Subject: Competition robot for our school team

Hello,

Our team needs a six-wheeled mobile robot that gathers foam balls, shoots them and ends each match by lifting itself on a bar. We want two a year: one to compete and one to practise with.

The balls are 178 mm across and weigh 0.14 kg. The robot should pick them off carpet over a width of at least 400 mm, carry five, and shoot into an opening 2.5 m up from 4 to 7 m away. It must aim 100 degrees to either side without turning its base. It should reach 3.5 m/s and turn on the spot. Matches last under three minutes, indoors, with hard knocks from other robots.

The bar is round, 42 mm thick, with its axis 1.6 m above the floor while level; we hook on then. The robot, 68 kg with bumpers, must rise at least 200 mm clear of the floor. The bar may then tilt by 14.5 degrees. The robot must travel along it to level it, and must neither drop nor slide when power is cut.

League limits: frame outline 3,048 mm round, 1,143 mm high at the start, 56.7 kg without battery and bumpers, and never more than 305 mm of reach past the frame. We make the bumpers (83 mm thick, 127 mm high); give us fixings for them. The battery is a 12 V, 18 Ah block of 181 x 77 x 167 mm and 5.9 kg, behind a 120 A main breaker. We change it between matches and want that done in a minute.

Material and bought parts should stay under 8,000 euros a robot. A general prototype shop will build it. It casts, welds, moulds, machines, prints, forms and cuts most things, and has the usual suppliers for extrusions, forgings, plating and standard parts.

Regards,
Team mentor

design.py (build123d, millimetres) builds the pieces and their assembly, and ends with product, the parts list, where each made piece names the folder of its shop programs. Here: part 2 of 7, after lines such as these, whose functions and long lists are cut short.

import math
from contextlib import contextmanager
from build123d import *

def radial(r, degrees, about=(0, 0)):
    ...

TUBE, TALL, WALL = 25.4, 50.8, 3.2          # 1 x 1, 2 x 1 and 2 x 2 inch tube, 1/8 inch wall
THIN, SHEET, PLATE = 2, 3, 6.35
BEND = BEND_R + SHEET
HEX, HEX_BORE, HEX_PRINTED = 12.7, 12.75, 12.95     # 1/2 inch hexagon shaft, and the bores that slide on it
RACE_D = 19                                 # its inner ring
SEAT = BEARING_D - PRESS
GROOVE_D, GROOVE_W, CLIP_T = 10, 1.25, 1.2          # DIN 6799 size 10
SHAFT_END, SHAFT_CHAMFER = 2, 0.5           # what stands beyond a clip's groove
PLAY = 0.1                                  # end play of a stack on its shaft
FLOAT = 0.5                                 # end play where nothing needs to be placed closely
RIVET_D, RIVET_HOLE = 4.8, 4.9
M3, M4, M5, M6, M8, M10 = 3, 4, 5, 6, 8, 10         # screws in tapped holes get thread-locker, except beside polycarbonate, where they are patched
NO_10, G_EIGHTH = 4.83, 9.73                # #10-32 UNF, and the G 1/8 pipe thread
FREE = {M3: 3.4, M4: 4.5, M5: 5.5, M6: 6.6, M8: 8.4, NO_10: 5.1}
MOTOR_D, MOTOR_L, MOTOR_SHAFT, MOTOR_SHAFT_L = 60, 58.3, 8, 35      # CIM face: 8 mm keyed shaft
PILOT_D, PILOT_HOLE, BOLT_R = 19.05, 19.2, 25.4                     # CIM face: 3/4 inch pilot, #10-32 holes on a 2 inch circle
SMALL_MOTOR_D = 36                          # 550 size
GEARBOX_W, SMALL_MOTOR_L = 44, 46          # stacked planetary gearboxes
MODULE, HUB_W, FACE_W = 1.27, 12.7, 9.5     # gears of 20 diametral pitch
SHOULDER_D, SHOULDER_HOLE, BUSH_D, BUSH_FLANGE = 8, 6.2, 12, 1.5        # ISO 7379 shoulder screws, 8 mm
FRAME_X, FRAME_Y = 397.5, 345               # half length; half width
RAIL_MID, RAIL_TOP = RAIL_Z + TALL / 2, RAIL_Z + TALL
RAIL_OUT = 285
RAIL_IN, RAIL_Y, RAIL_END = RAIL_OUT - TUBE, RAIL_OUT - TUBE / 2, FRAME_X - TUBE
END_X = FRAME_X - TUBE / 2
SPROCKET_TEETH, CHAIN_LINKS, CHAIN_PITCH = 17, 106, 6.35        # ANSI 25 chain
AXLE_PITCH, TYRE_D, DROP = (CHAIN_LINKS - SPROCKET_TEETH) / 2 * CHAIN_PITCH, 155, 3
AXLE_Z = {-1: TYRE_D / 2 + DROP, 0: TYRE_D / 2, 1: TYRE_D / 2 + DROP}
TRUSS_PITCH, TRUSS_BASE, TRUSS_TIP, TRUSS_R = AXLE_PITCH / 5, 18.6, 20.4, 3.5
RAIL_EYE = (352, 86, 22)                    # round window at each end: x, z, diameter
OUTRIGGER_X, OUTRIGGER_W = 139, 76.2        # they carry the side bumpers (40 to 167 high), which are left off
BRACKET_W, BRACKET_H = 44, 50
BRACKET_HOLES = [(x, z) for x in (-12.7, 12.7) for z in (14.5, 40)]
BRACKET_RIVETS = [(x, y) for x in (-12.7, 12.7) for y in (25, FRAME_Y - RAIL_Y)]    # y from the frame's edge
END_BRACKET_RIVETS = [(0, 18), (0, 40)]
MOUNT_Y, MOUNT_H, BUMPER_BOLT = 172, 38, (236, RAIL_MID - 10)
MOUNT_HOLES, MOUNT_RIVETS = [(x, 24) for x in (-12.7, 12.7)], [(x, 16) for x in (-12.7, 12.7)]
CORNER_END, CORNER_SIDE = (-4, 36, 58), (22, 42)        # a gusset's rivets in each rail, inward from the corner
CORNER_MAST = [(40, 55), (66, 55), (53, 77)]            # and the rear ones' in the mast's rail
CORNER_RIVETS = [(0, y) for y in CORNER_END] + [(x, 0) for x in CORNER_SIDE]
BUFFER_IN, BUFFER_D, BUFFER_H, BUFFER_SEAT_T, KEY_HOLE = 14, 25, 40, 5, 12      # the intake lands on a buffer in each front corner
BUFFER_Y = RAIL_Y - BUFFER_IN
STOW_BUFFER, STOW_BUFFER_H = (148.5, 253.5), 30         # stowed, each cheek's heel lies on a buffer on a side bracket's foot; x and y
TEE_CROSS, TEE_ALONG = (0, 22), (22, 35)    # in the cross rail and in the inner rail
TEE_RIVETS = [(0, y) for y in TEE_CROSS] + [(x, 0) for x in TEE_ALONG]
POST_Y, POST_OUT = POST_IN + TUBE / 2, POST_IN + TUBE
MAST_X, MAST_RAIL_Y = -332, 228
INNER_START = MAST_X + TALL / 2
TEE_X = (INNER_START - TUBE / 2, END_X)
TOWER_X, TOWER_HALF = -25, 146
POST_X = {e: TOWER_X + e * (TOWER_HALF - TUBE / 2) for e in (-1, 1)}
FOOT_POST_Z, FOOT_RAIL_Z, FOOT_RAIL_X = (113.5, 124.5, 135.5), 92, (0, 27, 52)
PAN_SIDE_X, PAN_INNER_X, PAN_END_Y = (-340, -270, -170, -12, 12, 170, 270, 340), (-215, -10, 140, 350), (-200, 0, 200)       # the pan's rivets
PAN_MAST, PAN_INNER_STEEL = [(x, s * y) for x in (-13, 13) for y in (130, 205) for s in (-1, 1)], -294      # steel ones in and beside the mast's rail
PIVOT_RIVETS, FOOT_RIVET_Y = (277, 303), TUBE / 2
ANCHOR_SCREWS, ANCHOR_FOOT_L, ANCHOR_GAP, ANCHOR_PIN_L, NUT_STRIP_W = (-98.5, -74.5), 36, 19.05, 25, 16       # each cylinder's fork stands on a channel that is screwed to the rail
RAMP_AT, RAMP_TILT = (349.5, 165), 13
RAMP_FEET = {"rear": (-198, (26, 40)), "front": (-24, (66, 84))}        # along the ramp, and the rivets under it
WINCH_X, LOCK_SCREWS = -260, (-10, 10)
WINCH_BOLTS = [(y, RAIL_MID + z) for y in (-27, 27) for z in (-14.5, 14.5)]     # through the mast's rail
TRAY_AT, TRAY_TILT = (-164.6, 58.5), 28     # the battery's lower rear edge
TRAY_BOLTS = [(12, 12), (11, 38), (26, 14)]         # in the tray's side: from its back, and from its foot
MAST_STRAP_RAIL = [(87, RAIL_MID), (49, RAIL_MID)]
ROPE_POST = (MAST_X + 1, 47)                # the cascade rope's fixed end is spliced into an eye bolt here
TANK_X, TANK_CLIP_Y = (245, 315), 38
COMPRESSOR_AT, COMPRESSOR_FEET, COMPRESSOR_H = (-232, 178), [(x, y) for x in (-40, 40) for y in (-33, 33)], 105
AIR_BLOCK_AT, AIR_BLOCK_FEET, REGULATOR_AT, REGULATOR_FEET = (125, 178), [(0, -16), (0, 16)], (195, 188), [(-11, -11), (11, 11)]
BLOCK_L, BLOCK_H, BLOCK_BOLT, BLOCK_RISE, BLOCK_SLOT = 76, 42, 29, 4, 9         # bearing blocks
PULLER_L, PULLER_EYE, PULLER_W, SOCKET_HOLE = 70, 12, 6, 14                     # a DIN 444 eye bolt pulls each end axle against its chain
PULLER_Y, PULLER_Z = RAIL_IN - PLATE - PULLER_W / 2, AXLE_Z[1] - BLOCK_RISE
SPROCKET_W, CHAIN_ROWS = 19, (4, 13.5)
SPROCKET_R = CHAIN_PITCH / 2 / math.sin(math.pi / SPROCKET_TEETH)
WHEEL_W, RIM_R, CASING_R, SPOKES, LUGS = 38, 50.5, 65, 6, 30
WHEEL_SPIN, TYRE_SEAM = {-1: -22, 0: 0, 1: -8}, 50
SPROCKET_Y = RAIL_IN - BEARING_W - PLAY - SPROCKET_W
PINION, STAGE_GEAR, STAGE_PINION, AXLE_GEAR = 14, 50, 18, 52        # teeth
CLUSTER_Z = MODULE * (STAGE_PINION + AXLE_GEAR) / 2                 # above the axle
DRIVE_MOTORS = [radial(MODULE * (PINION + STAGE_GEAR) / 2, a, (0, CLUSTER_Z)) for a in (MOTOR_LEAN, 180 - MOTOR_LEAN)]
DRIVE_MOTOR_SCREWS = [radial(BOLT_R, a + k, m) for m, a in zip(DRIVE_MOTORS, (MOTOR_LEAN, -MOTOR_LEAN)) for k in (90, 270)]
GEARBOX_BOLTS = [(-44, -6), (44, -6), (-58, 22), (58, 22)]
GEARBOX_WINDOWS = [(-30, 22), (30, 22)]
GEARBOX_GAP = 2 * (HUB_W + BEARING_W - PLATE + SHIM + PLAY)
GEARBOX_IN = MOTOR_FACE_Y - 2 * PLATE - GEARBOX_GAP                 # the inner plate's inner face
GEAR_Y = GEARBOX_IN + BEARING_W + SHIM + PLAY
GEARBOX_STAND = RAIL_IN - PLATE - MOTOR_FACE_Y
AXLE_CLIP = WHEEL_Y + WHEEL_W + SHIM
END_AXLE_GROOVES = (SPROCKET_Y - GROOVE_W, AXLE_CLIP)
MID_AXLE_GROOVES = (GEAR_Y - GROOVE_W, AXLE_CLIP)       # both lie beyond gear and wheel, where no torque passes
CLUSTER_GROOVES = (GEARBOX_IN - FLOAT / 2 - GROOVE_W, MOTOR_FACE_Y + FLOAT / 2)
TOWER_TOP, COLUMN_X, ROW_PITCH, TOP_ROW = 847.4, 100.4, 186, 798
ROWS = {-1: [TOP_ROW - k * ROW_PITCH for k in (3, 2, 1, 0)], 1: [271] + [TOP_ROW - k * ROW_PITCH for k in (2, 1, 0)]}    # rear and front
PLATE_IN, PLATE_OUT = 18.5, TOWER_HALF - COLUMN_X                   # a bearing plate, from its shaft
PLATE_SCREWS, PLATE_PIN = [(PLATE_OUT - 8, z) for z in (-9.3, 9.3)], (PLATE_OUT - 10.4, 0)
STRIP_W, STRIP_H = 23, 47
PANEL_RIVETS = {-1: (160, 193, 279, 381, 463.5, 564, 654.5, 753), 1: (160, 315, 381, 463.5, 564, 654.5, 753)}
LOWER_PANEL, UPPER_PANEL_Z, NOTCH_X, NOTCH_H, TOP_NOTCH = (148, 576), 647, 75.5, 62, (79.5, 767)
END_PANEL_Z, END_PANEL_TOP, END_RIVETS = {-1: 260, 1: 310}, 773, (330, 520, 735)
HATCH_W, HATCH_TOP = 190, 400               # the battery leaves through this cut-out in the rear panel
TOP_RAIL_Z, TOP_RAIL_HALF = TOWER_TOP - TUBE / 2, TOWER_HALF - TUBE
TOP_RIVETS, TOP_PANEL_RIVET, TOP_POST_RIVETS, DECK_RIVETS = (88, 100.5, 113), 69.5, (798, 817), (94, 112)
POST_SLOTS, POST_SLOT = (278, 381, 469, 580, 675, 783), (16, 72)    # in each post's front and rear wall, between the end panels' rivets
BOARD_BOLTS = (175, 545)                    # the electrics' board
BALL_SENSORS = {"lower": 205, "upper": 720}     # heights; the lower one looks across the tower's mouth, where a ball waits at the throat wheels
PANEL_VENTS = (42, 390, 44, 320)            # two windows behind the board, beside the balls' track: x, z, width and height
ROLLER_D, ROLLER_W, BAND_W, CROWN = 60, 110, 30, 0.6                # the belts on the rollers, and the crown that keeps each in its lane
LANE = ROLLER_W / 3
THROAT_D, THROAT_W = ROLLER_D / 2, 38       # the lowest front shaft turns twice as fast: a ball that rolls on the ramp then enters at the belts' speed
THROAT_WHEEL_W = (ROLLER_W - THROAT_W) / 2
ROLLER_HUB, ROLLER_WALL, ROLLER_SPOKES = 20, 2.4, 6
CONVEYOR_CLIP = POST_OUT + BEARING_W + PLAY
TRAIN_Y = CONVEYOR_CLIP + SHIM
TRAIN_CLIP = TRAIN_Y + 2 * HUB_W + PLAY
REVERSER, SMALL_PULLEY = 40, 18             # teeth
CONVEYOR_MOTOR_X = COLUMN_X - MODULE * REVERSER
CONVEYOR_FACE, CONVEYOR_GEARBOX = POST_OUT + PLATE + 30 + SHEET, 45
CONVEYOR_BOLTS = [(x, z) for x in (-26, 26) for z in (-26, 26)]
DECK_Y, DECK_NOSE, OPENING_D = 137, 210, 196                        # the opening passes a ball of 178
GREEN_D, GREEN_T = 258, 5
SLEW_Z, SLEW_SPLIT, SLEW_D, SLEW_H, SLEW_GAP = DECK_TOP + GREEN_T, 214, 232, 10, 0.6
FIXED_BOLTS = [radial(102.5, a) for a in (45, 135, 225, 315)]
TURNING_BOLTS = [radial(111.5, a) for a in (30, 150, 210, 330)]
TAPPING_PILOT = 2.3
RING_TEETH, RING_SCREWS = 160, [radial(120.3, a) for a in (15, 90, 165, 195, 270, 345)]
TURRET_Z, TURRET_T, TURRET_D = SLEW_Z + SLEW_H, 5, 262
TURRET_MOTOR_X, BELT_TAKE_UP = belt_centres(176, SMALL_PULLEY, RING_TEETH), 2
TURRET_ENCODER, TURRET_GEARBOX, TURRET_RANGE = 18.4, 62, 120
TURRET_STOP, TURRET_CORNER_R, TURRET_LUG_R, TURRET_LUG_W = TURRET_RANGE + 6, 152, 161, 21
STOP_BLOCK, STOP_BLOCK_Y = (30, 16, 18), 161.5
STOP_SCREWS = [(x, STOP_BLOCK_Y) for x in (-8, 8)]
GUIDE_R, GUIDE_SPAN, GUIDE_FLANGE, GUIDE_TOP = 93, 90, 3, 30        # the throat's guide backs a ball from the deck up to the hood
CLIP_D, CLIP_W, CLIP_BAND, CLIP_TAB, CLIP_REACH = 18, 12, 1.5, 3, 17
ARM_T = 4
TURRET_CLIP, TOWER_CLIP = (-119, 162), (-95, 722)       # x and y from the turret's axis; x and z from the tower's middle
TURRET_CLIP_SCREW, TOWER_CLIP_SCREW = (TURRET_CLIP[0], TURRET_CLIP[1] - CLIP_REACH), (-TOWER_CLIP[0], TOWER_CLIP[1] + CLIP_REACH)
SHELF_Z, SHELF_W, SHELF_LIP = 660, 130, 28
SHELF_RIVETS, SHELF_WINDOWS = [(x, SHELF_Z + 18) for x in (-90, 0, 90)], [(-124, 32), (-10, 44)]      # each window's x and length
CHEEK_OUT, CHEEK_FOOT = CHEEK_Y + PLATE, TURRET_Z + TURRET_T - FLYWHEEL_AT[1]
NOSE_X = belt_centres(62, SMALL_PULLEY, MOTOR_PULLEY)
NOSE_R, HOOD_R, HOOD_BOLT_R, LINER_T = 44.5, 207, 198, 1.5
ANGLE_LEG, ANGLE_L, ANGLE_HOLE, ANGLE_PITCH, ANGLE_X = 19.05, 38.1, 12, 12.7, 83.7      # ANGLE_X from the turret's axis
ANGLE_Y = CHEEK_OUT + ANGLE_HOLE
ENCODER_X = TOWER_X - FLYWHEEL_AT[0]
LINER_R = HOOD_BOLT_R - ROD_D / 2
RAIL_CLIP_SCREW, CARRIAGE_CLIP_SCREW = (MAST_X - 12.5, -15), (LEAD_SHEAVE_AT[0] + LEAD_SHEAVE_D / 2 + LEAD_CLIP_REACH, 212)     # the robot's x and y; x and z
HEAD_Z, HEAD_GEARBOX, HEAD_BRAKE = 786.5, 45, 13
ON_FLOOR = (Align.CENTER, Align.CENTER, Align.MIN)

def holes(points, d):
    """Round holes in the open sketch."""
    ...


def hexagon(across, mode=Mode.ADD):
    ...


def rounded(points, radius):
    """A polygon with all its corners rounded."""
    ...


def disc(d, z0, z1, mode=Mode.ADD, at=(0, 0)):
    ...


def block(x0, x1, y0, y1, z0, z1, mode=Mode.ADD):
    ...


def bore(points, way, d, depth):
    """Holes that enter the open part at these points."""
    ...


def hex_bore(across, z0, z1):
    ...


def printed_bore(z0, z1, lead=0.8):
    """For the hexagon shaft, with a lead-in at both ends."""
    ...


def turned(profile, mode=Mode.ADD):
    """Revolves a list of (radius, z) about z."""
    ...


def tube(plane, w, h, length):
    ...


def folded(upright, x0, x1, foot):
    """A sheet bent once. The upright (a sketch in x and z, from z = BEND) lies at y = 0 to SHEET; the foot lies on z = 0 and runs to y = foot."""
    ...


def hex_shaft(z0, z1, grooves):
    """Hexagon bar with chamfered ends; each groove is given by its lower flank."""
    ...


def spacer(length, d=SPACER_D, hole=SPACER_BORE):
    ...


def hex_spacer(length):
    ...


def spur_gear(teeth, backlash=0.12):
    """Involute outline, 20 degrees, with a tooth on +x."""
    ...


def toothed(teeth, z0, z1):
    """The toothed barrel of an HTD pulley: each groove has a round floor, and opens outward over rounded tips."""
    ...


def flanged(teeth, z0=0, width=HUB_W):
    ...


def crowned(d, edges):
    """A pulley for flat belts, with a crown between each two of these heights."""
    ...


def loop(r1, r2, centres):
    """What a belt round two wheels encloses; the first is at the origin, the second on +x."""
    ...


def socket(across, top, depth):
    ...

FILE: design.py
def make_gear(teeth):
    with BuildPart() as part:
        disc(19, 0, HUB_W)
        extrude(Pos(0, 0, (HUB_W - FACE_W) / 2) * spur_gear(teeth), FACE_W, dir=(0, 0, 1))
        hex_bore(HEX_BORE, 0, HUB_W)
    return part.part


def make_pulley(teeth):
    with BuildPart() as part:
        flanged(teeth)
        hex_bore(HEX_BORE, 0, HUB_W)
    return part.part


def make_keyed_pulley(teeth):
    with BuildPart() as part:
        flanged(teeth)
        keyed_bore(0, HUB_W)
    return part.part


def make_short_spacer():
    return hex_spacer(HUB_W)


MOTOR_HOLES = [radial(BOLT_R, a) for a in (0, 90, 180, 270)]
LEAD_BOSS = 45                              # where a motor's leads leave, from its first screw
SLEEVE_SLIT = 225                           # and where a small motor's steel sleeve is slit


def motor_can(face):
    """The 60 mm brushless motor, below z = face."""
    r = MOTOR_D / 2
    turned([(0, face), (r - 0.5, face), (r, face - 0.5), (r, face - MOTOR_L + 1.5), (r - 1.5, face - MOTOR_L), (0, face - MOTOR_L)])
    with Locations(Location((0, 0, face - 13), (0, 0, LEAD_BOSS))):
        with Locations((r, 0)):
            Box(10, 18, 24)
        with Locations((-r, 0)):            # the can's seam
            Box(1, 1, 2 * MOTOR_L, mode=Mode.SUBTRACT)


def make_motor():
    with BuildPart() as part:
        motor_can(0)
        disc(PILOT_D, 0, 2.5)
        disc(MOTOR_SHAFT + 0.1, -40, 2.5, Mode.SUBTRACT)
        bore([(*p, 0) for p in MOTOR_HOLES], (0, 0, -1), NO_10, 10)
    return part.part


def keyed_bore(z0, z1):
    """For a motor's shaft: the key carries the torque, and retaining compound keeps the hub in its place."""
    play = 0.04
    disc(MOTOR_SHAFT + play, z0, z1, Mode.SUBTRACT)
    block(0, MOTOR_SHAFT / 2 + 1 + play, -1 - play / 2, 1 + play / 2, z0, z1, Mode.SUBTRACT)


def make_motor_shaft():
    with BuildPart() as part:
        turned([(0, -39.9), (MOTOR_SHAFT / 2, -39.9), (MOTOR_SHAFT / 2, MOTOR_SHAFT_L - 0.5), (MOTOR_SHAFT / 2 - 0.5, MOTOR_SHAFT_L), (0, MOTOR_SHAFT_L)])
        block(0, MOTOR_SHAFT / 2 + 0.9, -1, 1, 6, MOTOR_SHAFT_L - 2)
    return part.part


GEARBOX_HOLES = [radial(BOLT_R, 45), radial(BOLT_R, 225)]
OUTPUT_D, OUTPUT_DEPTH = 17, 20


def gear_case(top, bottom, seams=()):
    with BuildSketch(Plane.XY.offset(bottom)) as section:
        RectangleRounded(GEARBOX_W, GEARBOX_W, 4)
    extrude(section.sketch, top - bottom)
    for z in seams:
        with BuildSketch(Plane.XY.offset(z)) as seam:
            Rectangle(60, 60)
            RectangleRounded(GEARBOX_W - 3, GEARBOX_W - 3, 2.5, mode=Mode.SUBTRACT)
        extrude(seam.sketch, 0.8, both=True, mode=Mode.SUBTRACT)
        with Locations((0, 0, z - 1.5)), PolarLocations(GEARBOX_W / 2, 2, 90):      # the notches by which the stages are lined up
            Box(2, 3, 3, mode=Mode.SUBTRACT)
    if seams:
        with Locations((0, 0, (seams[0] + seams[-1]) / 2 - 3)), PolarLocations(0, 2), Locations((16.5, -GEARBOX_W / 2)):        # the grooves along the stages
            Box(3, 2, seams[0] - seams[-1] + 10, mode=Mode.SUBTRACT)


def make_gearbox(length, seams, pilot=PILOT_D):
    """A planetary gearbox below its face at z = 0, with two tapped holes at each end."""
    with BuildPart() as part:
        gear_case(0, -length, [-z for z in seams])
        if pilot:
            disc(pilot, 0, 0.4 if pilot == PILOT_D else 2.5)
        else:
            disc(RACE_D + 4, -1, 0, Mode.SUBTRACT)
        disc(OUTPUT_D + 0.1, -OUTPUT_DEPTH, 3, Mode.SUBTRACT)
        bore([(*p, 0) for p in GEARBOX_HOLES], (0, 0, -1), M5, 12)
        bore([(*p, -length) for p in GEARBOX_HOLES], (0, 0, 1), M5, 12)
    return part.part


def make_output(collar, stack):
    """A gearbox's hexagon shaft: the stack sits between its collar and a clip."""
    groove = collar + stack + PLAY
    shaft = hex_shaft(0, groove + GROOVE_W + SHAFT_END, [groove])
    with BuildPart() as part:
        add(shaft)
        disc(OUTPUT_D, 0.1 - OUTPUT_DEPTH, collar)
    return part.part


def make_geared_motor():
    with BuildPart() as part:
        motor_can(0)
    return part.part


def make_traverse_brake():
    """A slice of the gear motor: springs clamp a disc on the motor's shaft, and a coil frees it."""
    with BuildPart() as part:
        gear_case(0, -HEAD_BRAKE)
    return part.part


def make_small_motor():
    with BuildPart() as part:
        r = SMALL_MOTOR_D / 2
        turned([(0, 0), (r - 0.6, 0), (r - 0.6, -8), (r, -8), (r, 8 - SMALL_MOTOR_L), (r - 4, 2 - SMALL_MOTOR_L), (r - 9, -SMALL_MOTOR_L), (0, -SMALL_MOTOR_L)])
        with Locations((0, 0, -5.5)), PolarLocations(r, 6):       # vents in its neck
            Box(6, 9, 3, mode=Mode.SUBTRACT)
        with Locations((0, 0, -SMALL_MOTOR_L / 2)), PolarLocations(r, 1, SLEEVE_SLIT):
            Box(1, 1.5, SMALL_MOTOR_L, mode=Mode.SUBTRACT)
    return part.part


def make_shoulder_screw(length, thread):
    """Its origin lies where the shoulder bears on the work."""
    with BuildPart() as part:
        r = SHOULDER_D / 2 - 0.015
        turned([(0, -thread), (2.4, -thread), (M6 / 2, 0.6 - thread), (M6 / 2, 0), (r, 0), (r, length), (6.5, length), (6.5, length + 5), (6, length + 5.5), (0, length + 5.5)])
        socket(4, length + 5.5, 3.3)
    return part.part


def make_set_screw():
    with BuildPart() as part:
        turned([(0, -8), (2.3, -8), (M6 / 2, -7.3), (M6 / 2, 0), (0, 0)])
        socket(3, 0, 3)
    return part.part


def make_bush():
    with BuildPart() as part:
        r = BUSH_D / 2 + 0.02
        turned([(SHOULDER_D / 2 + 0.015, 0), (r - 0.4, 0), (r, 0.6), (r, PLATE), (8, PLATE), (8, PLATE + BUSH_FLANGE), (SHOULDER_D / 2 + 0.015, PLATE + BUSH_FLANGE)])
    return part.part


ENCODER_EARS, ENCODER_H = 22, 11


def make_encoder():
    with BuildPart() as part:
        with BuildSketch():
            add(rounded([(0, -ENCODER_EARS - 10), (15, 0), (0, ENCODER_EARS + 10), (-15, 0)], 4))
            holes([(0, -ENCODER_EARS), (0, ENCODER_EARS)], FREE[M4])
        extrude(amount=THIN)
        with BuildSketch():
            with Locations((2, 0)):
                RectangleRounded(32, 28, 4)
        extrude(amount=ENCODER_H)
        block(11, 17, -9, 9, ENCODER_H, ENCODER_H + 2)
        disc(18.1, 0, ENCODER_H, Mode.SUBTRACT)
        disc(24.2, 3.9, 6.1, Mode.SUBTRACT)
    return part.part


def make_encoder_hub():
    with BuildPart() as part:
        disc(18, 0.5, ENCODER_H)
        disc(24, 4, 6)
        hex_bore(HEX_BORE, 0, ENCODER_H)
    return part.part


# ================================================================ frame
RAMP = Pos(RAMP_AT[0], 0, RAMP_AT[1]) * Rot(0, -RAMP_TILT, 0)       # x up the slope, z square to it


def on_ramp(u, w):
    p = (RAMP * Pos(u, 0, w)).position
    return p.X, p.Z


def on_tray(u, v):
    """From the battery's back and foot to x and z."""
    return radial(v, 90 + TRAY_TILT, radial(u, TRAY_TILT, TRAY_AT))


def truss(ranks):
    """Triangular windows in the open sketch: the odd ones stand on their base."""
    for k in ranks:
        way, half = (1 if k % 2 else -1), TRUSS_BASE + TRUSS_TIP
        with Locations((k * TRUSS_PITCH, 0)):
            add(rounded([(-half * way, -TRUSS_BASE * way), (half * way, -TRUSS_BASE * way), (0, TRUSS_TIP * way)], TRUSS_R))


def top_holes(points):
    bore([(*p, TALL / 2) for p in points], (0, 0, -1), RIVET_HOLE, WALL)


def through_holes(points):
    bore([(*p, TALL / 2) for p in points], (0, 0, -1), FREE[M5], TALL)


def bottom_holes(points):
    bore([(*p, -TALL / 2) for p in points], (0, 0, 1), RIVET_HOLE, WALL)


def block_bolts(axle):
    """They stand clear of the chain: above the middle axle, and below the end ones, whose blocks lie the other way up."""
    return [(x, -BLOCK_RISE if axle else BLOCK_RISE) for x in (-BLOCK_BOLT, BLOCK_BOLT)]


def make_side_rail():
    with BuildPart() as part:
        tube(Plane.YZ.offset(-RAIL_END), TUBE, TALL, 2 * RAIL_END)
        with BuildSketch(Plane.XZ):
            truss((-4, -3, -2, -1, 1, 2, 3, 4))
            for k, z in AXLE_Z.items():
                with Locations((k * AXLE_PITCH, z - RAIL_MID)):
                    Circle(10)
                    with Locations(*block_bolts(k)):
                        SlotOverall(BLOCK_SLOT, FREE[M5]) if k else Circle(FREE[M5] / 2)     # in the slots, the chains are tensioned
            with Locations(*[(e * RAIL_EYE[0], RAIL_EYE[1] - RAIL_MID) for e in (-1, 1)]):
                Circle(RAIL_EYE[2] / 2)
        extrude(amount=TUBE / 2, both=True, mode=Mode.SUBTRACT)
        rivets = [e * x for e in (-1, 1) for x in (*[END_X - u for u in CORNER_SIDE], OUTRIGGER_X - 12.7, OUTRIGGER_X + 12.7)]
        top_holes([(x, 0) for x in (*rivets, *PIVOT_RIVETS)])
        bore([(x, 0, TALL / 2) for x in ANCHOR_SCREWS], (0, 0, -1), FREE[M5], WALL)
        bottom_holes([(x, 0) for x in PAN_SIDE_X])
    return part.part


def make_end_rail():
    """Its y points into the frame. Keys reach the pullers' nuts and the buffers' screws through the wall opposite."""
    with BuildPart() as part:
        tube(Plane.YZ.offset(-FRAME_Y), TUBE, TALL, 2 * FRAME_Y)
        with BuildSketch(Plane.XZ):
            truss((-3, -1, 0, 1, 3))
        extrude(amount=TUBE / 2, both=True, mode=Mode.SUBTRACT)
        rivets = [FRAME_Y - y for _, y in END_BRACKET_RIVETS] + [RAIL_Y - y for y in CORNER_END] + [POST_Y + y for y in TEE_CROSS]
        top_holes([(s * y, 0) for s in (-1, 1) for y in rivets])
        bottom_holes([(y, 0) for y in PAN_END_Y])
        top_holes([(s * MOUNT_Y + x, y - TUBE / 2) for s in (-1, 1) for x, y in MOUNT_RIVETS])
        bore([(s * BUMPER_BOLT[0], -TUBE / 2, BUMPER_BOLT[1] - RAIL_MID) for s in (-1, 1)], (0, 1, 0), FREE[M6], TUBE)
        for way, puller, buffer in ((1, FREE[M5], FREE[M6]), (-1, SOCKET_HOLE, KEY_HOLE)):
            bore([(s * PULLER_Y, way * TUBE / 2, PULLER_Z - RAIL_MID) for s in (-1, 1)], (0, -way, 0), puller, WALL)
            bore([(s * BUFFER_Y, 0, way * TALL / 2) for s in (-1, 1)], (0, 0, -way), buffer, WALL)
    return part.part


def make_mast_rail():
    """It lies along y, in the robot's own directions."""
    with BuildPart() as part:
        tube(Plane.XZ.offset(-MAST_RAIL_Y), TALL, TALL, 2 * MAST_RAIL_Y)
        top_holes([(x - END_X - MAST_X, s * (RAIL_Y - y)) for s in (-1, 1) for x, y in CORNER_MAST] + [(TEE_X[0] - MAST_X, s * (POST_Y + y)) for s in (-1, 1) for y in TEE_CROSS])
        through_holes([(x - MAST_X, y) for x, y in (ROPE_POST, RAIL_CLIP_SCREW)])
        bottom_holes(PAN_MAST)
        bore([(-TALL / 2, y, z - RAIL_MID) for y, z in WINCH_BOLTS], (1, 0, 0), FREE[M5], TALL)
        for e in (-1, 1):
            bore([(e * TALL / 2, s * y, z - RAIL_MID) for s in (-1, 1) for y, z in MAST_STRAP_RAIL], (-e, 0, 0), RIVET_HOLE, WALL)
    return part.part


def make_inner_rail():
    """Both are alike: every hole in the sides goes through."""
    with BuildPart() as part:
        tube(Plane.YZ.offset(INNER_START), TUBE, TALL, RAIL_END - INNER_START)
        with BuildSketch(Plane.XZ):
            truss((-1, 0, 4, 5))
            with Locations((WINCH_X, 0)):
                Circle(SEAT / 2)
                with Locations(*GEARBOX_HOLES):
                    Circle(FREE[M5] / 2)
            rivets = [(POST_X[e] - e * x, FOOT_RAIL_Z) for e in (-1, 1) for x in FOOT_RAIL_X]
            rivets += [on_ramp(u, -SHEET - w) for u, below in RAMP_FEET.values() for w in below]
            rivets += [on_tray(*p) for p in TRAY_BOLTS]
            with Locations(*[(x, z - RAIL_MID) for x, z in rivets]):
                Circle(RIVET_HOLE / 2)
        extrude(amount=TUBE / 2, both=True, mode=Mode.SUBTRACT)
        top_holes([(x, 0) for u in TEE_ALONG for x in (TEE_X[0] + u, TEE_X[1] - u)])
        through_holes([(WINCH_X + x, 0) for x in LOCK_SCREWS])
        bottom_holes([(x, 0) for x in (*PAN_INNER_X, PAN_INNER_STEEL)])
    return part.part


PAN_RIVETS = ([(x, s * RAIL_Y) for s in (-1, 1) for x in PAN_SIDE_X] + [(x, s * POST_Y) for s in (-1, 1) for x in PAN_INNER_X]
              + [(e * END_X, y) for e in (-1, 1) for y in PAN_END_Y])
PAN_STEEL_RIVETS = [(MAST_X + x, y) for x, y in PAN_MAST] + [(PAN_INNER_STEEL, s * POST_Y) for s in (-1, 1)]
PAN_LOCK_SCREWS = [(WINCH_X + x, POST_Y) for x in LOCK_SCREWS]
TANK_CLIPS = [(x, s * TANK_CLIP_Y) for x in TANK_X for s in (-1, 1)]
COMPRESSOR_BOLTS = [(COMPRESSOR_AT[0] + x, COMPRESSOR_AT[1] + y) for x, y in COMPRESSOR_FEET]
AIR_SCREWS = [(x + u, y + v) for (x, y), feet in ((AIR_BLOCK_AT, AIR_BLOCK_FEET), (REGULATOR_AT, REGULATOR_FEET)) for u, v in feet]
# each window: its middle, its length and its width
PAN_WINDOWS = [*[(0, s * 188, 60, 56) for s in (-1, 1)],                            # under the axle gears
               *[(e * 126, s * 244.5, 212, 29) for e in (-1, 1) for s in (-1, 1)],  # the chains' slack runs hang into these
               (WINCH_X, -196, 44, 68), (WINCH_X, -3, 60, 62),                      # under the winch's motor and drum
               (145, 0, 160, 176), (-110, 0, 130, 176), (280, 0, 40, 160), (140, -180, 100, 80), (330, -176, 60, 84), (330, 176, 60, 84), (-185, -176, 66, 84), (-112, 190, 64, 54),
               *[(10, s * 58, 86, 60) for s in (-1, 1)], *[(WINCH_X, s * 66, 60, 44) for s in (-1, 1)], (60, -194, 40, 52), (72, 194, 64, 52), (-203, -58, 36, 60), (-112, -141, 60, 26),
               (*COMPRESSOR_AT, 56, 70), (256, 198, 66, 44), (348, 0, 34, 160), (157, 178, 28, 84), (MAST_X, -70, 36, 80), (MAST_X, 88, 36, 44)]


def make_belly_pan():
    with BuildPart() as part:
        with BuildSketch():
            RectangleRounded(2 * FRAME_X, 2 * RAIL_OUT, 5)
            for x, y, long, wide in PAN_WINDOWS:
                with Locations((x, y)):
                    RectangleRounded(long, wide, 6, mode=Mode.SUBTRACT)
            holes(PAN_RIVETS + PAN_STEEL_RIVETS, RIVET_HOLE)
            holes([(END_X, s * BUFFER_Y) for s in (-1, 1)], KEY_HOLE)
            holes(TANK_CLIPS + COMPRESSOR_BOLTS + AIR_SCREWS, FREE[M4])
            holes([*PAN_LOCK_SCREWS, ROPE_POST, RAIL_CLIP_SCREW], FREE[M5])
        extrude(amount=THIN)
    return part.part


def make_corner_gusset():
    with BuildPart() as part:
        with BuildSketch():
            add(rounded([(-12, -12), (52, -12), (52, 12), (12, 67), (-12, 67)], 4))
            holes(CORNER_RIVETS, RIVET_HOLE)
            holes([(0, BUFFER_IN)], FREE[M6])
        extrude(amount=SHEET)
    return part.part


def make_mast_gusset():
    with BuildPart() as part:
        with BuildSketch():
            add(rounded([(-12, -12), (52, -12), (52, 20), (77, 44), (77, 64), (62, 87), (44, 87), (-12, 68)], 4))
            holes(CORNER_RIVETS + CORNER_MAST, RIVET_HOLE)
        extrude(amount=SHEET)
    return part.part


def make_buffer_seat():
    with BuildPart() as part:
        with BuildSketch():
            Circle(BUFFER_D / 2)
            holes([(0, 0)], FREE[M6])
        extrude(amount=BUFFER_SEAT_T)
    return part.part


BUFFER_THREAD = 6


def make_buffer(high):
    with BuildPart() as part:
        r = BUFFER_D / 2
        turned([(M6 / 2, 0), (r, 0), (r, high - 1), (r - 1, high), (0, high), (0, BUFFER_THREAD), (M6 / 2, BUFFER_THREAD)])
    return part.part


def make_tee_gusset():
    with BuildPart() as part:
        with BuildSketch():
            add(rounded([(-12, -12), (43, -12), (43, 12), (32, 12), (12, 33), (-12, 33)], 4))
            holes(TEE_RIVETS, RIVET_HOLE)
        extrude(amount=SHEET)
    return part.part


def make_outrigger():
    with BuildPart() as part:
        tube(Plane.XZ.offset(RAIL_OUT - FRAME_Y), OUTRIGGER_W, TUBE, FRAME_Y - RAIL_OUT)
        bore([(x, y, TUBE / 2) for x, y in BRACKET_RIVETS[::2]], (0, 0, -1), RIVET_HOLE, WALL)
    return part.part


def bumper_bracket(width, foot, rivets, bolts, thread=M5, high=BRACKET_H):
    with BuildPart() as part:
        with BuildSketch(mode=Mode.PRIVATE) as face:
            with Locations((0, BEND)):
                Rectangle(width, high - BEND, align=(Align.CENTER, Align.MIN))
            if bolts:
                holes(bolts, FREE[thread])
        folded(face.sketch, -width / 2, width / 2, foot)
        bore([(*p, 0) for p in rivets], (0, 0, 1), RIVET_HOLE, SHEET)
    return part.part


def make_side_bracket():
    """Its foot reaches in over the rail, and has a hole for the left and one for the right stow buffer."""
    x, y = STOW_BUFFER[0] - OUTRIGGER_X, FRAME_Y - STOW_BUFFER[1]
    bracket = bumper_bracket(BRACKET_W, y + BUFFER_D / 2, BRACKET_RIVETS, BRACKET_HOLES)
    with BuildPart() as part:
        add(bracket)
        bore([(e * x, y, 0) for e in (-1, 1)], (0, 0, 1), FREE[M6], SHEET)
    return part.part


def make_bumper_mount():
    return bumper_bracket(BRACKET_W, TUBE, MOUNT_RIVETS, MOUNT_HOLES, M6, MOUNT_H)


def make_end_bracket():
    return bumper_bracket(TUBE, TALL, END_BRACKET_RIVETS, None)


# ================================================================ drive
ENCODER_SCREWS = [(-ENCODER_EARS, 0), (ENCODER_EARS, 0)]


def make_bearing_block():
    with BuildPart() as part:
        with BuildSketch():
            half = [(13, -BLOCK_H / 2), (BLOCK_L / 2, BLOCK_RISE - 7), (BLOCK_L / 2, BLOCK_RISE + 7), (13, BLOCK_H / 2)]
            add(rounded(half + [(-x, y) for x, y in reversed(half)], 6))
            holes([(0, 0)], SEAT)
            holes(block_bolts(0), FREE[M5])
        extrude(amount=PLATE)
    return part.part


PULLER_THREAD = 16


def make_chain_puller():
    """Its eye lies along y, its shank along -z."""
    with BuildPart() as part:
        disc(M5, -PULLER_L, 0)
        with BuildSketch(Plane.XZ):
            Circle(PULLER_EYE / 2)
        extrude(amount=PULLER_W / 2, both=True)
        bore([(0, -PULLER_W / 2, 0)], (0, 1, 0), M5 + 0.1, PULLER_W)
    return part.part


def gearbox_outline():
    with BuildSketch() as outline:
        add(rounded([(-50, -20), (50, -20), (67, 18), (67, 62), (20, 80), (-20, 80), (-67, 62), (-67, 18)], 8))
        with Locations(*DRIVE_MOTORS):
            Circle(MOTOR_D / 2 + 1)
        holes(GEARBOX_WINDOWS, 20)
    return outline.sketch


def make_motor_plate():
    with BuildPart() as part:
        with BuildSketch():
            add(gearbox_outline())
            holes([(0, CLUSTER_Z)], SEAT)
            holes([(0, 0)], 23)
            holes(DRIVE_MOTORS, 22)
            holes(DRIVE_MOTOR_SCREWS, FREE[NO_10])
            holes(GEARBOX_BOLTS + block_bolts(0), M5)
        extrude(amount=PLATE)
    return part.part


def make_gearbox_plate():
    with BuildPart() as part:
        with BuildSketch():
            add(gearbox_outline())
            holes([(0, 0), (0, CLUSTER_Z)], SEAT)
            holes(DRIVE_MOTORS, 30)
            holes(GEARBOX_BOLTS, FREE[M5])
            holes(ENCODER_SCREWS, M4)
        extrude(amount=PLATE)
    return part.part


def make_gearbox_spacer():
    return spacer(GEARBOX_GAP)


def make_gearbox_standoff():
    return spacer(GEARBOX_STAND)


def make_end_axle():
    return hex_shaft(END_AXLE_GROOVES[0] - SHAFT_END, AXLE_CLIP + GROOVE_W + SHAFT_END, END_AXLE_GROOVES)


def make_middle_axle():
    return hex_shaft(GEARBOX_IN - ENCODER_H, AXLE_CLIP + GROOVE_W + SHAFT_END, MID_AXLE_GROOVES)


def make_axle_spacer():
    return hex_spacer(SPROCKET_Y - GEAR_Y - HUB_W)


def make_cluster_shaft():
    return hex_shaft(CLUSTER_GROOVES[0] - SHAFT_END, CLUSTER_GROOVES[1] + GROOVE_W + SHAFT_END, CLUSTER_GROOVES)


def make_motor_pinion():
    with BuildPart() as part:
        extrude(spur_gear(PINION), HUB_W, dir=(0, 0, 1))
        keyed_bore(0, HUB_W)
    return part.part


def make_sprocket():
    with BuildPart() as part:
        disc(19, 0, SPROCKET_W)
        disc(25, 1, SPROCKET_W - 1)
        for z in CHAIN_ROWS:
            with BuildSketch(Plane.XY.offset(z)):
                Circle(SPROCKET_R + 1.6)
                with PolarLocations(SPROCKET_R + 0.5, SPROCKET_TEETH):
                    Circle(2.2, mode=Mode.SUBTRACT)
            extrude(amount=1.4, both=True)
        hex_bore(HEX_BORE, 0, SPROCKET_W)
    return part.part


def make_chain():
    with BuildPart() as part:
        for r, wide, mode in ((2.9, 7.6, Mode.ADD), (1.6, 3.2, Mode.SUBTRACT), (-2.9, 7.6, Mode.SUBTRACT)):
            extrude(loop(SPROCKET_R + r, SPROCKET_R + r, math.hypot(AXLE_PITCH, DROP)), wide / 2, both=True, mode=mode)
    return part.part


def make_wheel_hub():
    with BuildPart() as part:
        disc(19, 0, WHEEL_W)
        disc(27, 6, WHEEL_W - 0.5)
        turned([(41, 4), (RIM_R, 4), (RIM_R, WHEEL_W - 2), (41, WHEEL_W - 2), (39.5, WHEEL_W / 2)])
        with BuildSketch(Plane.XY.offset(9)):
            with PolarLocations(0, SPOKES, 30):
                Polygon((0, -5.5), (42, -4), (42, 4), (0, 5.5), align=None)
            with PolarLocations(36, SPOKES, 30):
                Circle(5.5)
        extrude(amount=WHEEL_W - 16)
        bore([(*radial(36, 30 + k * 360 / SPOKES), WHEEL_W) for k in range(SPOKES)], (0, 0, -1), 5, WHEEL_W)
        hex_bore(HEX_BORE, 0, WHEEL_W)
    return part.part


def make_tyre_casing():
    def section(proud):
        with BuildSketch(Plane.XZ, mode=Mode.PRIVATE) as wall:
            with BuildLine():
                Line((RIM_R, 5 - proud), (RIM_R, WHEEL_W - 3 + proud))
                Line((CASING_R, 3 - proud), (CASING_R, WHEEL_W - 1 + proud))
                RadiusArc((RIM_R, 5 - proud), (CASING_R, 3 - proud), -30)
                RadiusArc((RIM_R, WHEEL_W - 3 + proud), (CASING_R, WHEEL_W - 1 + proud), 30)
            make_face()
        return wall.sketch

    with BuildPart() as part:
        revolve(section(0), Axis.Z)
        for a in (TYRE_SEAM, TYRE_SEAM + 180):          # the mould's seams
            revolve(section(0.4).rotate(Axis.Z, a), Axis.Z, 0.8)
    return part.part


def make_tyre_tread():
    r, middle = TYRE_D / 2, WHEEL_W / 2 + 1
    with BuildPart() as part:
        turned([(CASING_R, 3), (r - 8, 4), (r - 3, 11), (r - 3, WHEEL_W - 9), (r - 8, WHEEL_W - 2), (CASING_R, WHEEL_W - 1)])
        for z, wide, outside, shift in ((middle, 12, r, 0), (middle - 12.5, 9, r - 1.5, 180 / LUGS), (middle + 12.5, 9, r - 1.5, 180 / LUGS)):
            with BuildSketch(Plane.XY.offset(z)):
                with PolarLocations(r - 4, LUGS, shift - 90):
                    Rectangle(10, 9)
                Circle(outside, mode=Mode.INTERSECT)
            extrude(amount=wide / 2, both=True)
    return part.part


# ================================================================ tower
def post(e):
    """The front (1) or rear (-1) post; the holes in its sides go through, so that one piece serves left and right."""
    with BuildPart() as part:
        tube(Plane.XY.offset(RAIL_TOP), TUBE, TUBE, TOWER_TOP - RAIL_TOP)
        with BuildSketch(Plane.XZ):
            with Locations(*[(0, z) for z in (*FOOT_POST_Z, *PANEL_RIVETS[e], *TOP_POST_RIVETS)]):
                Circle(RIVET_HOLE / 2)
            with Locations(*[(e * (x - PLATE_OUT + TUBE / 2), row + z) for row in ROWS[e] for x, z in PLATE_SCREWS]):
                Circle(M3 / 2)
            with Locations(*[(0, z) for z in BOARD_BOLTS]):
                Circle(FREE[M5] / 2)
        extrude(amount=TUBE / 2, both=True, mode=Mode.SUBTRACT)
        bore([(e * TUBE / 2, 0, z) for z in END_RIVETS], (-e, 0, 0), RIVET_HOLE, WALL)
        with BuildSketch(Plane.YZ):
            with Locations(*[(0, z) for z in POST_SLOTS]):
                SlotOverall(POST_SLOT[1], POST_SLOT[0], rotation=90)
        extrude(amount=TUBE / 2, both=True, mode=Mode.SUBTRACT)
    return part.part


def make_front_post():
    return post(1)


def make_rear_post():
    return post(-1)


def make_top_rail():
    with BuildPart() as part:
        tube(Plane.YZ.offset(-TOP_RAIL_HALF), TUBE, TUBE, 2 * TOP_RAIL_HALF)
        bore([(e * x, -TUBE / 2, 0) for e in (-1, 1) for x in (*TOP_RIVETS, TOP_PANEL_RIVET)], (0, 1, 0), RIVET_HOLE, TUBE)
        bore([(e * x, 0, TUBE / 2) for e in (-1, 1) for x in DECK_RIVETS], (0, 0, -1), RIVET_HOLE, WALL)
    return part.part


FOOT_RIVETS = [(0, z) for z in FOOT_POST_Z] + [(x, FOOT_RAIL_Z) for x in FOOT_RAIL_X]
HEAD_RIVETS = [(0, z) for z in TOP_POST_RIVETS] + [(TOWER_HALF - TUBE / 2 - x, TOP_RAIL_Z) for x in TOP_RIVETS[::2]]


def make_foot_gusset():
    """x runs inward from the post's middle."""
    with BuildPart() as part:
        with BuildSketch():
            with BuildLine():
                Polyline((8, 143), (-8, 143), (-8, 84), (60, 84), (60, 99), (26, 101))
                RadiusArc((26, 101), (8, 143), -55)
            make_face()
            fillet(vertices(), 2)
            holes(FOOT_RIVETS, RIVET_HOLE)
        extrude(amount=SHEET, dir=(0, 0, 1))
    return part.part


def make_head_gusset():
    with BuildPart() as part:
        with BuildSketch():
            add(rounded([(-12, 788), (12, 788), (12, 812), (24, 824), (55, 824), (55, 846), (-12, 846)], 3))
            holes(HEAD_RIVETS, RIVET_HOLE)
        extrude(amount=SHEET)
    return part.part


def bearing_seat(x, e):
    holes([(x, 0)], SEAT)
    with Locations(*[(x + e * u, z) for u, z in PLATE_SCREWS]):
        SlotOverall(7, FREE[M3], mode=Mode.SUBTRACT)        # squares the shaft, so that its belts run true

def make_bearing_plate():
    with BuildPart() as part:
        with BuildSketch():
            with Locations(((PLATE_OUT - PLATE_IN) / 2, 0)):
                RectangleRounded(PLATE_OUT + PLATE_IN, TALL, 1)
            bearing_seat(0, 1)
        extrude(amount=PLATE)
    return part.part


def strap_outline():
    with BuildSketch() as outline:
        RectangleRounded(2 * TOWER_HALF, TALL, 1)
        for e in (-1, 1):
            bearing_seat(e * COLUMN_X, e)
    return outline.sketch


def make_bearing_strap():
    with BuildPart() as part:
        extrude(strap_outline(), PLATE)
    return part.part


def make_motor_strap():
    with BuildPart() as part:
        with BuildSketch():
            add(strap_outline())
            with Locations((CONVEYOR_MOTOR_X, 0)):
                RectangleRounded(68, 66, 5)
            holes([(CONVEYOR_MOTOR_X, 0)], 22)
            holes([(CONVEYOR_MOTOR_X + x, z) for x, z in CONVEYOR_BOLTS], M5)
        extrude(amount=PLATE)
    return part.part


def make_clamp_strip():
    with BuildPart() as part:
        with BuildSketch():
            with Locations((PLATE_OUT - STRIP_W / 2, 0)):
                RectangleRounded(STRIP_W, STRIP_H, 1)
            holes([*PLATE_SCREWS, PLATE_PIN], FREE[M3])
        extrude(amount=THIN)
    return part.part


def panel_rivets(z0, z1):
    points = [(POST_X[e] - TOWER_X, z) for e in (-1, 1) for z in PANEL_RIVETS[e] if z0 < z < z1]
    return points + [(e * TOP_PANEL_RIVET, TOP_RAIL_Z) for e in (-1, 1) if z1 == TOWER_TOP]


def side_panel(z0, z1, far=False):
    with BuildPart() as part:
        with BuildSketch():
            with Locations((0, (z0 + z1) / 2)):
                Rectangle(2 * TOWER_HALF, z1 - z0)
            for e in (-1, 1):
                with Locations(*[(e * TOWER_HALF, z) for z in ROWS[e][:2]]):
                    RectangleRounded(2 * (TOWER_HALF - NOTCH_X), NOTCH_H, 2.5, mode=Mode.SUBTRACT)
                with Locations((e * TOWER_HALF, TOWER_TOP)):
                    RectangleRounded(2 * (TOWER_HALF - TOP_NOTCH[0]), 2 * (TOWER_TOP - TOP_NOTCH[1]), 2.5, mode=Mode.SUBTRACT)
            holes(panel_rivets(z0, z1), RIVET_HOLE)
            if far:
                holes([(0, BALL_SENSORS["upper"])], 10)
                holes([(POST_X[e] - TOWER_X, z) for e in (-1, 1) for z in BOARD_BOLTS], 11)
                holes(SHELF_RIVETS, RIVET_HOLE)
                holes([(TOWER_CLIP[0], TOWER_CLIP_SCREW[1])], FREE[M4])
                with Locations(*[(e * PANEL_VENTS[0], PANEL_VENTS[1]) for e in (-1, 1)]):
                    RectangleRounded(*PANEL_VENTS[2:], 10, mode=Mode.SUBTRACT)
        extrude(amount=SHEET)
    return part.part


def make_lower_panel():
    return side_panel(*LOWER_PANEL)


def make_upper_panel():
    return side_panel(UPPER_PANEL_Z, TOWER_TOP)


def make_far_lower_panel():
    return side_panel(*LOWER_PANEL, far=True)


def make_far_upper_panel():
    return side_panel(UPPER_PANEL_Z, TOWER_TOP, far=True)


END_PANEL_RIVETS = [(s * POST_Y, z) for s in (-1, 1) for z in END_RIVETS]


def end_panel(e):
    with BuildPart() as part:
        with BuildSketch():
            with Locations((0, (END_PANEL_Z[e] + END_PANEL_TOP) / 2)):
                RectangleRounded(2 * POST_OUT, END_PANEL_TOP - END_PANEL_Z[e], 3)
            holes(END_PANEL_RIVETS, RIVET_HOLE)
            if e < 0:
                RectangleRounded(HATCH_W, 2 * HATCH_TOP, 10, mode=Mode.SUBTRACT)
        extrude(amount=THIN)
    return part.part


def make_front_panel():
    return end_panel(1)


def make_rear_panel():
    return end_panel(-1)


def make_conveyor_roller():
    with BuildPart() as part:
        r, half = ROLLER_D / 2, ROLLER_W / 2
        crowned(ROLLER_D, [k * LANE - half for k in range(4)])
        with BuildSketch(Plane.XY.offset(ROLLER_WALL - half)):
            Circle(r - CROWN - ROLLER_WALL)
            Circle(ROLLER_HUB / 2, mode=Mode.SUBTRACT)
            with PolarLocations(r / 2, ROLLER_SPOKES):
                Rectangle(r, ROLLER_WALL, mode=Mode.SUBTRACT)
        extrude(amount=ROLLER_W, mode=Mode.SUBTRACT)
        printed_bore(-half, half)
    return part.part


def make_throat_pulley():
    with BuildPart() as part:
        crowned(THROAT_D, (-THROAT_W / 2, THROAT_W / 2))
        printed_bore(-THROAT_W / 2, THROAT_W / 2)
    return part.part


def make_throat_wheel():
    with BuildPart() as part:
        with BuildSketch():
            Circle(ROLLER_D / 2)
            with PolarLocations(18.5, 6):
                Circle(6.5, mode=Mode.SUBTRACT)
            hexagon(HEX_BORE, Mode.SUBTRACT)
        extrude(amount=THROAT_WHEEL_W)
    return part.part


def make_roller_spacer():
    return hex_spacer(POST_OUT - FLOAT - ROLLER_W / 2)


def conveyor_shaft(far_groove):
    near = -CONVEYOR_CLIP - GROOVE_W
    return hex_shaft(near - SHAFT_END, far_groove + GROOVE_W + SHAFT_END, (near, far_groove))


def make_conveyor_shaft():
    return conveyor_shaft(TRAIN_Y)


def make_driven_shaft():
    return conveyor_shaft(TRAIN_CLIP)


def make_conveyor_motor_plate():
    with BuildPart() as part:
        with BuildSketch():
            RectangleRounded(68, 68, 6)
            holes([(0, 0)], PILOT_HOLE + 0.2)
            holes(GEARBOX_HOLES + CONVEYOR_BOLTS, FREE[M5])
        extrude(amount=SHEET)
    return part.part


def make_motor_spacer():
    return spacer(CONVEYOR_FACE - SHEET - POST_OUT - PLATE)


# ================================================================ turret
DECK_HOLES = [(e * x, s * POST_Y) for e in (-1, 1) for s in (-1, 1) for x in DECK_RIVETS]
ANGLE_FEET = [(e * ANGLE_X + k * ANGLE_PITCH, s * ANGLE_Y) for e in (-1, 1) for s in (-1, 1) for k in (-1, 1)]
MAGNETS = [(e * ANGLE_X, -ANGLE_Y) for e in (-1, 1)]
ARM_SCREWS = [(x, y) for x, y in ANGLE_FEET if x < 0 < y]


def make_deck():
    with BuildPart() as part:
        with BuildSketch():
            half = [(-TOWER_HALF, POST_OUT), (-128, DECK_Y), (128, DECK_Y), (TOWER_HALF, POST_OUT), (TOWER_HALF, 55), (DECK_NOSE, 30)]
            add(rounded(half + [(x, -y) for x, y in reversed(half)], 8))
            ear = [(60, POST_OUT), (STOP_BLOCK[0] / 2 + 3, STOP_BLOCK_Y + STOP_BLOCK[1] / 2 + 1)]
            add(rounded(ear + [(-x, y) for x, y in reversed(ear)], 4))
            holes(STOP_SCREWS, FREE[M5])
            holes([(0, 0)], OPENING_D)
            holes(DECK_HOLES, RIVET_HOLE)
            holes(FIXED_BOLTS, FREE[M4])
            for points, d in (([(0, 0)], PILOT_HOLE + 0.2), (GEARBOX_HOLES, FREE[M5])):         # the gearbox slides to tension the belt
                with Locations(*[(TURRET_MOTOR_X + x, y) for x, y in points]):
                    SlotCenterToCenter(BELT_TAKE_UP, d, mode=Mode.SUBTRACT)
        extrude(amount=SHEET)
    return part.part


def make_fixed_ring():
    with BuildPart() as part:
        with BuildSketch():
            Circle(GREEN_D / 2)
            holes([(0, 0)], OPENING_D)
            holes(FIXED_BOLTS, FREE[M4])
        extrude(amount=GREEN_T)
    return part.part


def make_slewing_inner_ring():
    with BuildPart() as part:
        turned([(OPENING_D / 2, 0), (SLEW_SPLIT / 2 - 0.05, 0), (SLEW_SPLIT / 2 - 0.05, SLEW_H - SLEW_GAP), (OPENING_D / 2, SLEW_H - SLEW_GAP)])
        bore([(*p, 0) for p in FIXED_BOLTS], (0, 0, 1), M4, SLEW_H)
    return part.part


def make_slewing_outer_ring():
    with BuildPart() as part:
        turned([(SLEW_SPLIT / 2, SLEW_GAP), (SLEW_D / 2, SLEW_GAP), (SLEW_D / 2, SLEW_H), (SLEW_SPLIT / 2, SLEW_H)])
        bore([(*p, 0) for p in TURNING_BOLTS], (0, 0, 1), M4, SLEW_H)
    return part.part


def make_turret_pulley():
    with BuildPart() as part:
        toothed(RING_TEETH, SLEW_GAP, SLEW_H)
        disc(SLEW_D + 0.4, 0, SLEW_H, Mode.SUBTRACT)
        bore([(*p, 0) for p in RING_SCREWS], (0, 0, 1), TAPPING_PILOT, SLEW_H)
    return part.part


def make_turret_pinion():
    with BuildPart() as part:
        flanged(SMALL_PULLEY)
        printed_bore(0, HUB_W)
    return part.part


def make_tapping_screw():
    with BuildPart() as part:
        turned([(0, -13), (1.45, -11), (1.45, 0), (2.8, 0), (2.8, 1.2), (1.8, 2.2), (0, 2.4)])
    return part.part


def make_turret_plate():
    with BuildPart() as part:
        with BuildSketch():
            Rectangle(2 * ANGLE_X + ANGLE_L + 4, 2 * (CHEEK_OUT + ANGLE_LEG + 2))
            Circle(TURRET_CORNER_R, mode=Mode.INTERSECT)
            Circle(TURRET_D / 2)
            for e in (-1, 1):
                with Locations(Rot(0, 0, -e * TURRET_STOP) * Pos(e * (STOP_BLOCK[0] + TURRET_LUG_W) / 2, 0)):
                    Rectangle(TURRET_LUG_W, TURRET_LUG_R, align=(Align.CENTER, Align.MIN))
            Circle(TURRET_LUG_R, mode=Mode.INTERSECT)
            fillet(vertices(), 1.5)
            holes([(0, 0)], OPENING_D)
            holes(TURNING_BOLTS, FREE[M4])
            holes(RING_SCREWS, FREE[M3])
            holes(ANGLE_FEET, M5)
            holes(MAGNETS, 6.1)
        extrude(amount=TURRET_T)
    return part.part


def make_stop_block():
    with BuildPart() as part:
        with Locations((0, STOP_BLOCK_Y)):
            Box(*STOP_BLOCK, align=ON_FLOOR)
        bore([(*p, 0) for p in STOP_SCREWS], (0, 0, 1), M5, STOP_BLOCK[2])
    return part.part


def make_clip_arm():
    """It lies on an angle bracket's foot, above all that stands on the deck."""
    (x, y), (rear, _), (front, _) = TURRET_CLIP, *ARM_SCREWS
    with BuildPart() as part:
        with BuildSketch():
            add(rounded([(x - 8, y + 4), (x - 8, y - 25), (rear - 6, ANGLE_Y - 7.5), (front + 8, ANGLE_Y - 7.5), (front + 8, ANGLE_Y + 6), (x + 8, y - 14), (x + 8, y + 4)], 4))
            holes(ARM_SCREWS, FREE[M5])
            holes([TURRET_CLIP_SCREW], M4)
        extrude(amount=ARM_T)
    return part.part


def make_throat_guide():
    """It hangs from the turret's plate, whose top is z = 0, and its face curves into the hood's."""
    foot, outside, skirt = TOWER_TOP + 0.6 - TURRET_Z - TURRET_T, OPENING_D / 2 - 1.5, LINER_R - LINER_T + ENCODER_X - 0.3
    with BuildPart() as part:
        with BuildSketch(Plane.XZ.rotated((0, 0, 180 - GUIDE_SPAN / 2))):
            Polygon((outside - 1, foot), (outside, foot), (outside, 0), (SLEW_D / 2, 0), (SLEW_D / 2, GUIDE_FLANGE), (skirt, GUIDE_FLANGE), (skirt, GUIDE_TOP), (GUIDE_R, GUIDE_TOP), (GUIDE_R, foot + 8), align=None)
        revolve(axis=Axis.Z, revolution_arc=GUIDE_SPAN)
        with Locations(Location((-ENCODER_X, 0, -CHEEK_FOOT), (90, 0, 0))):
            Torus(LINER_R - LINER_T - GUIDE_R - 0.5, GUIDE_R + 0.5, mode=Mode.SUBTRACT)
        bore([(*p, 0) for p in TURNING_BOLTS[1:3]], (0, 0, 1), FREE[M4], GUIDE_FLANGE)
    return part.part


def make_cable_clip(d, reach, thread):
    """Its loop lies along x, on z = 0; its tab runs to -y."""
    r = d / 2 + CLIP_BAND
    with BuildPart() as part:
        with BuildSketch(Plane.YZ):
            Rectangle(reach + CLIP_W / 2, CLIP_TAB, align=(Align.MAX, Align.MIN))
            with Locations((0, r)):
                Circle(r)
                Circle(d / 2, mode=Mode.SUBTRACT)
        extrude(amount=CLIP_W / 2, both=True)
        bore([(0, -reach, 0)], (0, 0, 1), FREE[thread], CLIP_TAB)
    return part.part


def make_cable_shelf():
    with BuildPart() as part:
        with BuildSketch(mode=Mode.PRIVATE) as face:
            with Locations((0, BEND)):
                Rectangle(2 * TOWER_HALF, SHELF_LIP - BEND, align=(Align.CENTER, Align.MIN))
            holes([(x, z - SHELF_Z) for x, z in SHELF_RIVETS], RIVET_HOLE)
        folded(face.sketch, -TOWER_HALF, TOWER_HALF, SHELF_W)
        with BuildSketch():
            for x, long in SHELF_WINDOWS:
                with Locations((x, 22)):
                    RectangleRounded(long, 26, 5)
        extrude(amount=SHEET, mode=Mode.SUBTRACT)
    return part.part


def make_turret_encoder():
    """The gearbox's last stage; it holds the absolute encoder."""
    with BuildPart() as part:
        gear_case(0, -TURRET_ENCODER)
        block(-GEARBOX_W / 2 - 9, 0, -9, 9, -15, -3)
        disc(PILOT_D, 0, 0.4)
        disc(OUTPUT_D + 0.1, -TURRET_ENCODER, 3, Mode.SUBTRACT)
        bore([(*p, 0) for p in GEARBOX_HOLES], (0, 0, -1), M5, 12)
    return part.part


def make_magnet():
    with BuildPart() as part:
        disc(6, 0, 3)
    return part.part


def make_limit_switch():
    with BuildPart() as part:
        block(-4, 4, -11, 11, 0, 9)
    return part.part


# ================================================================ shooter
ANGLE_BOLTS = [(ENCODER_X + e * ANGLE_X + k * ANGLE_PITCH, CHEEK_FOOT + ANGLE_HOLE) for e in (-1, 1) for k in (-1, 0, 1)]
NOSE_SCREWS = [radial(BOLT_R, a, (NOSE_X, 0)) for a in (90, 270)]
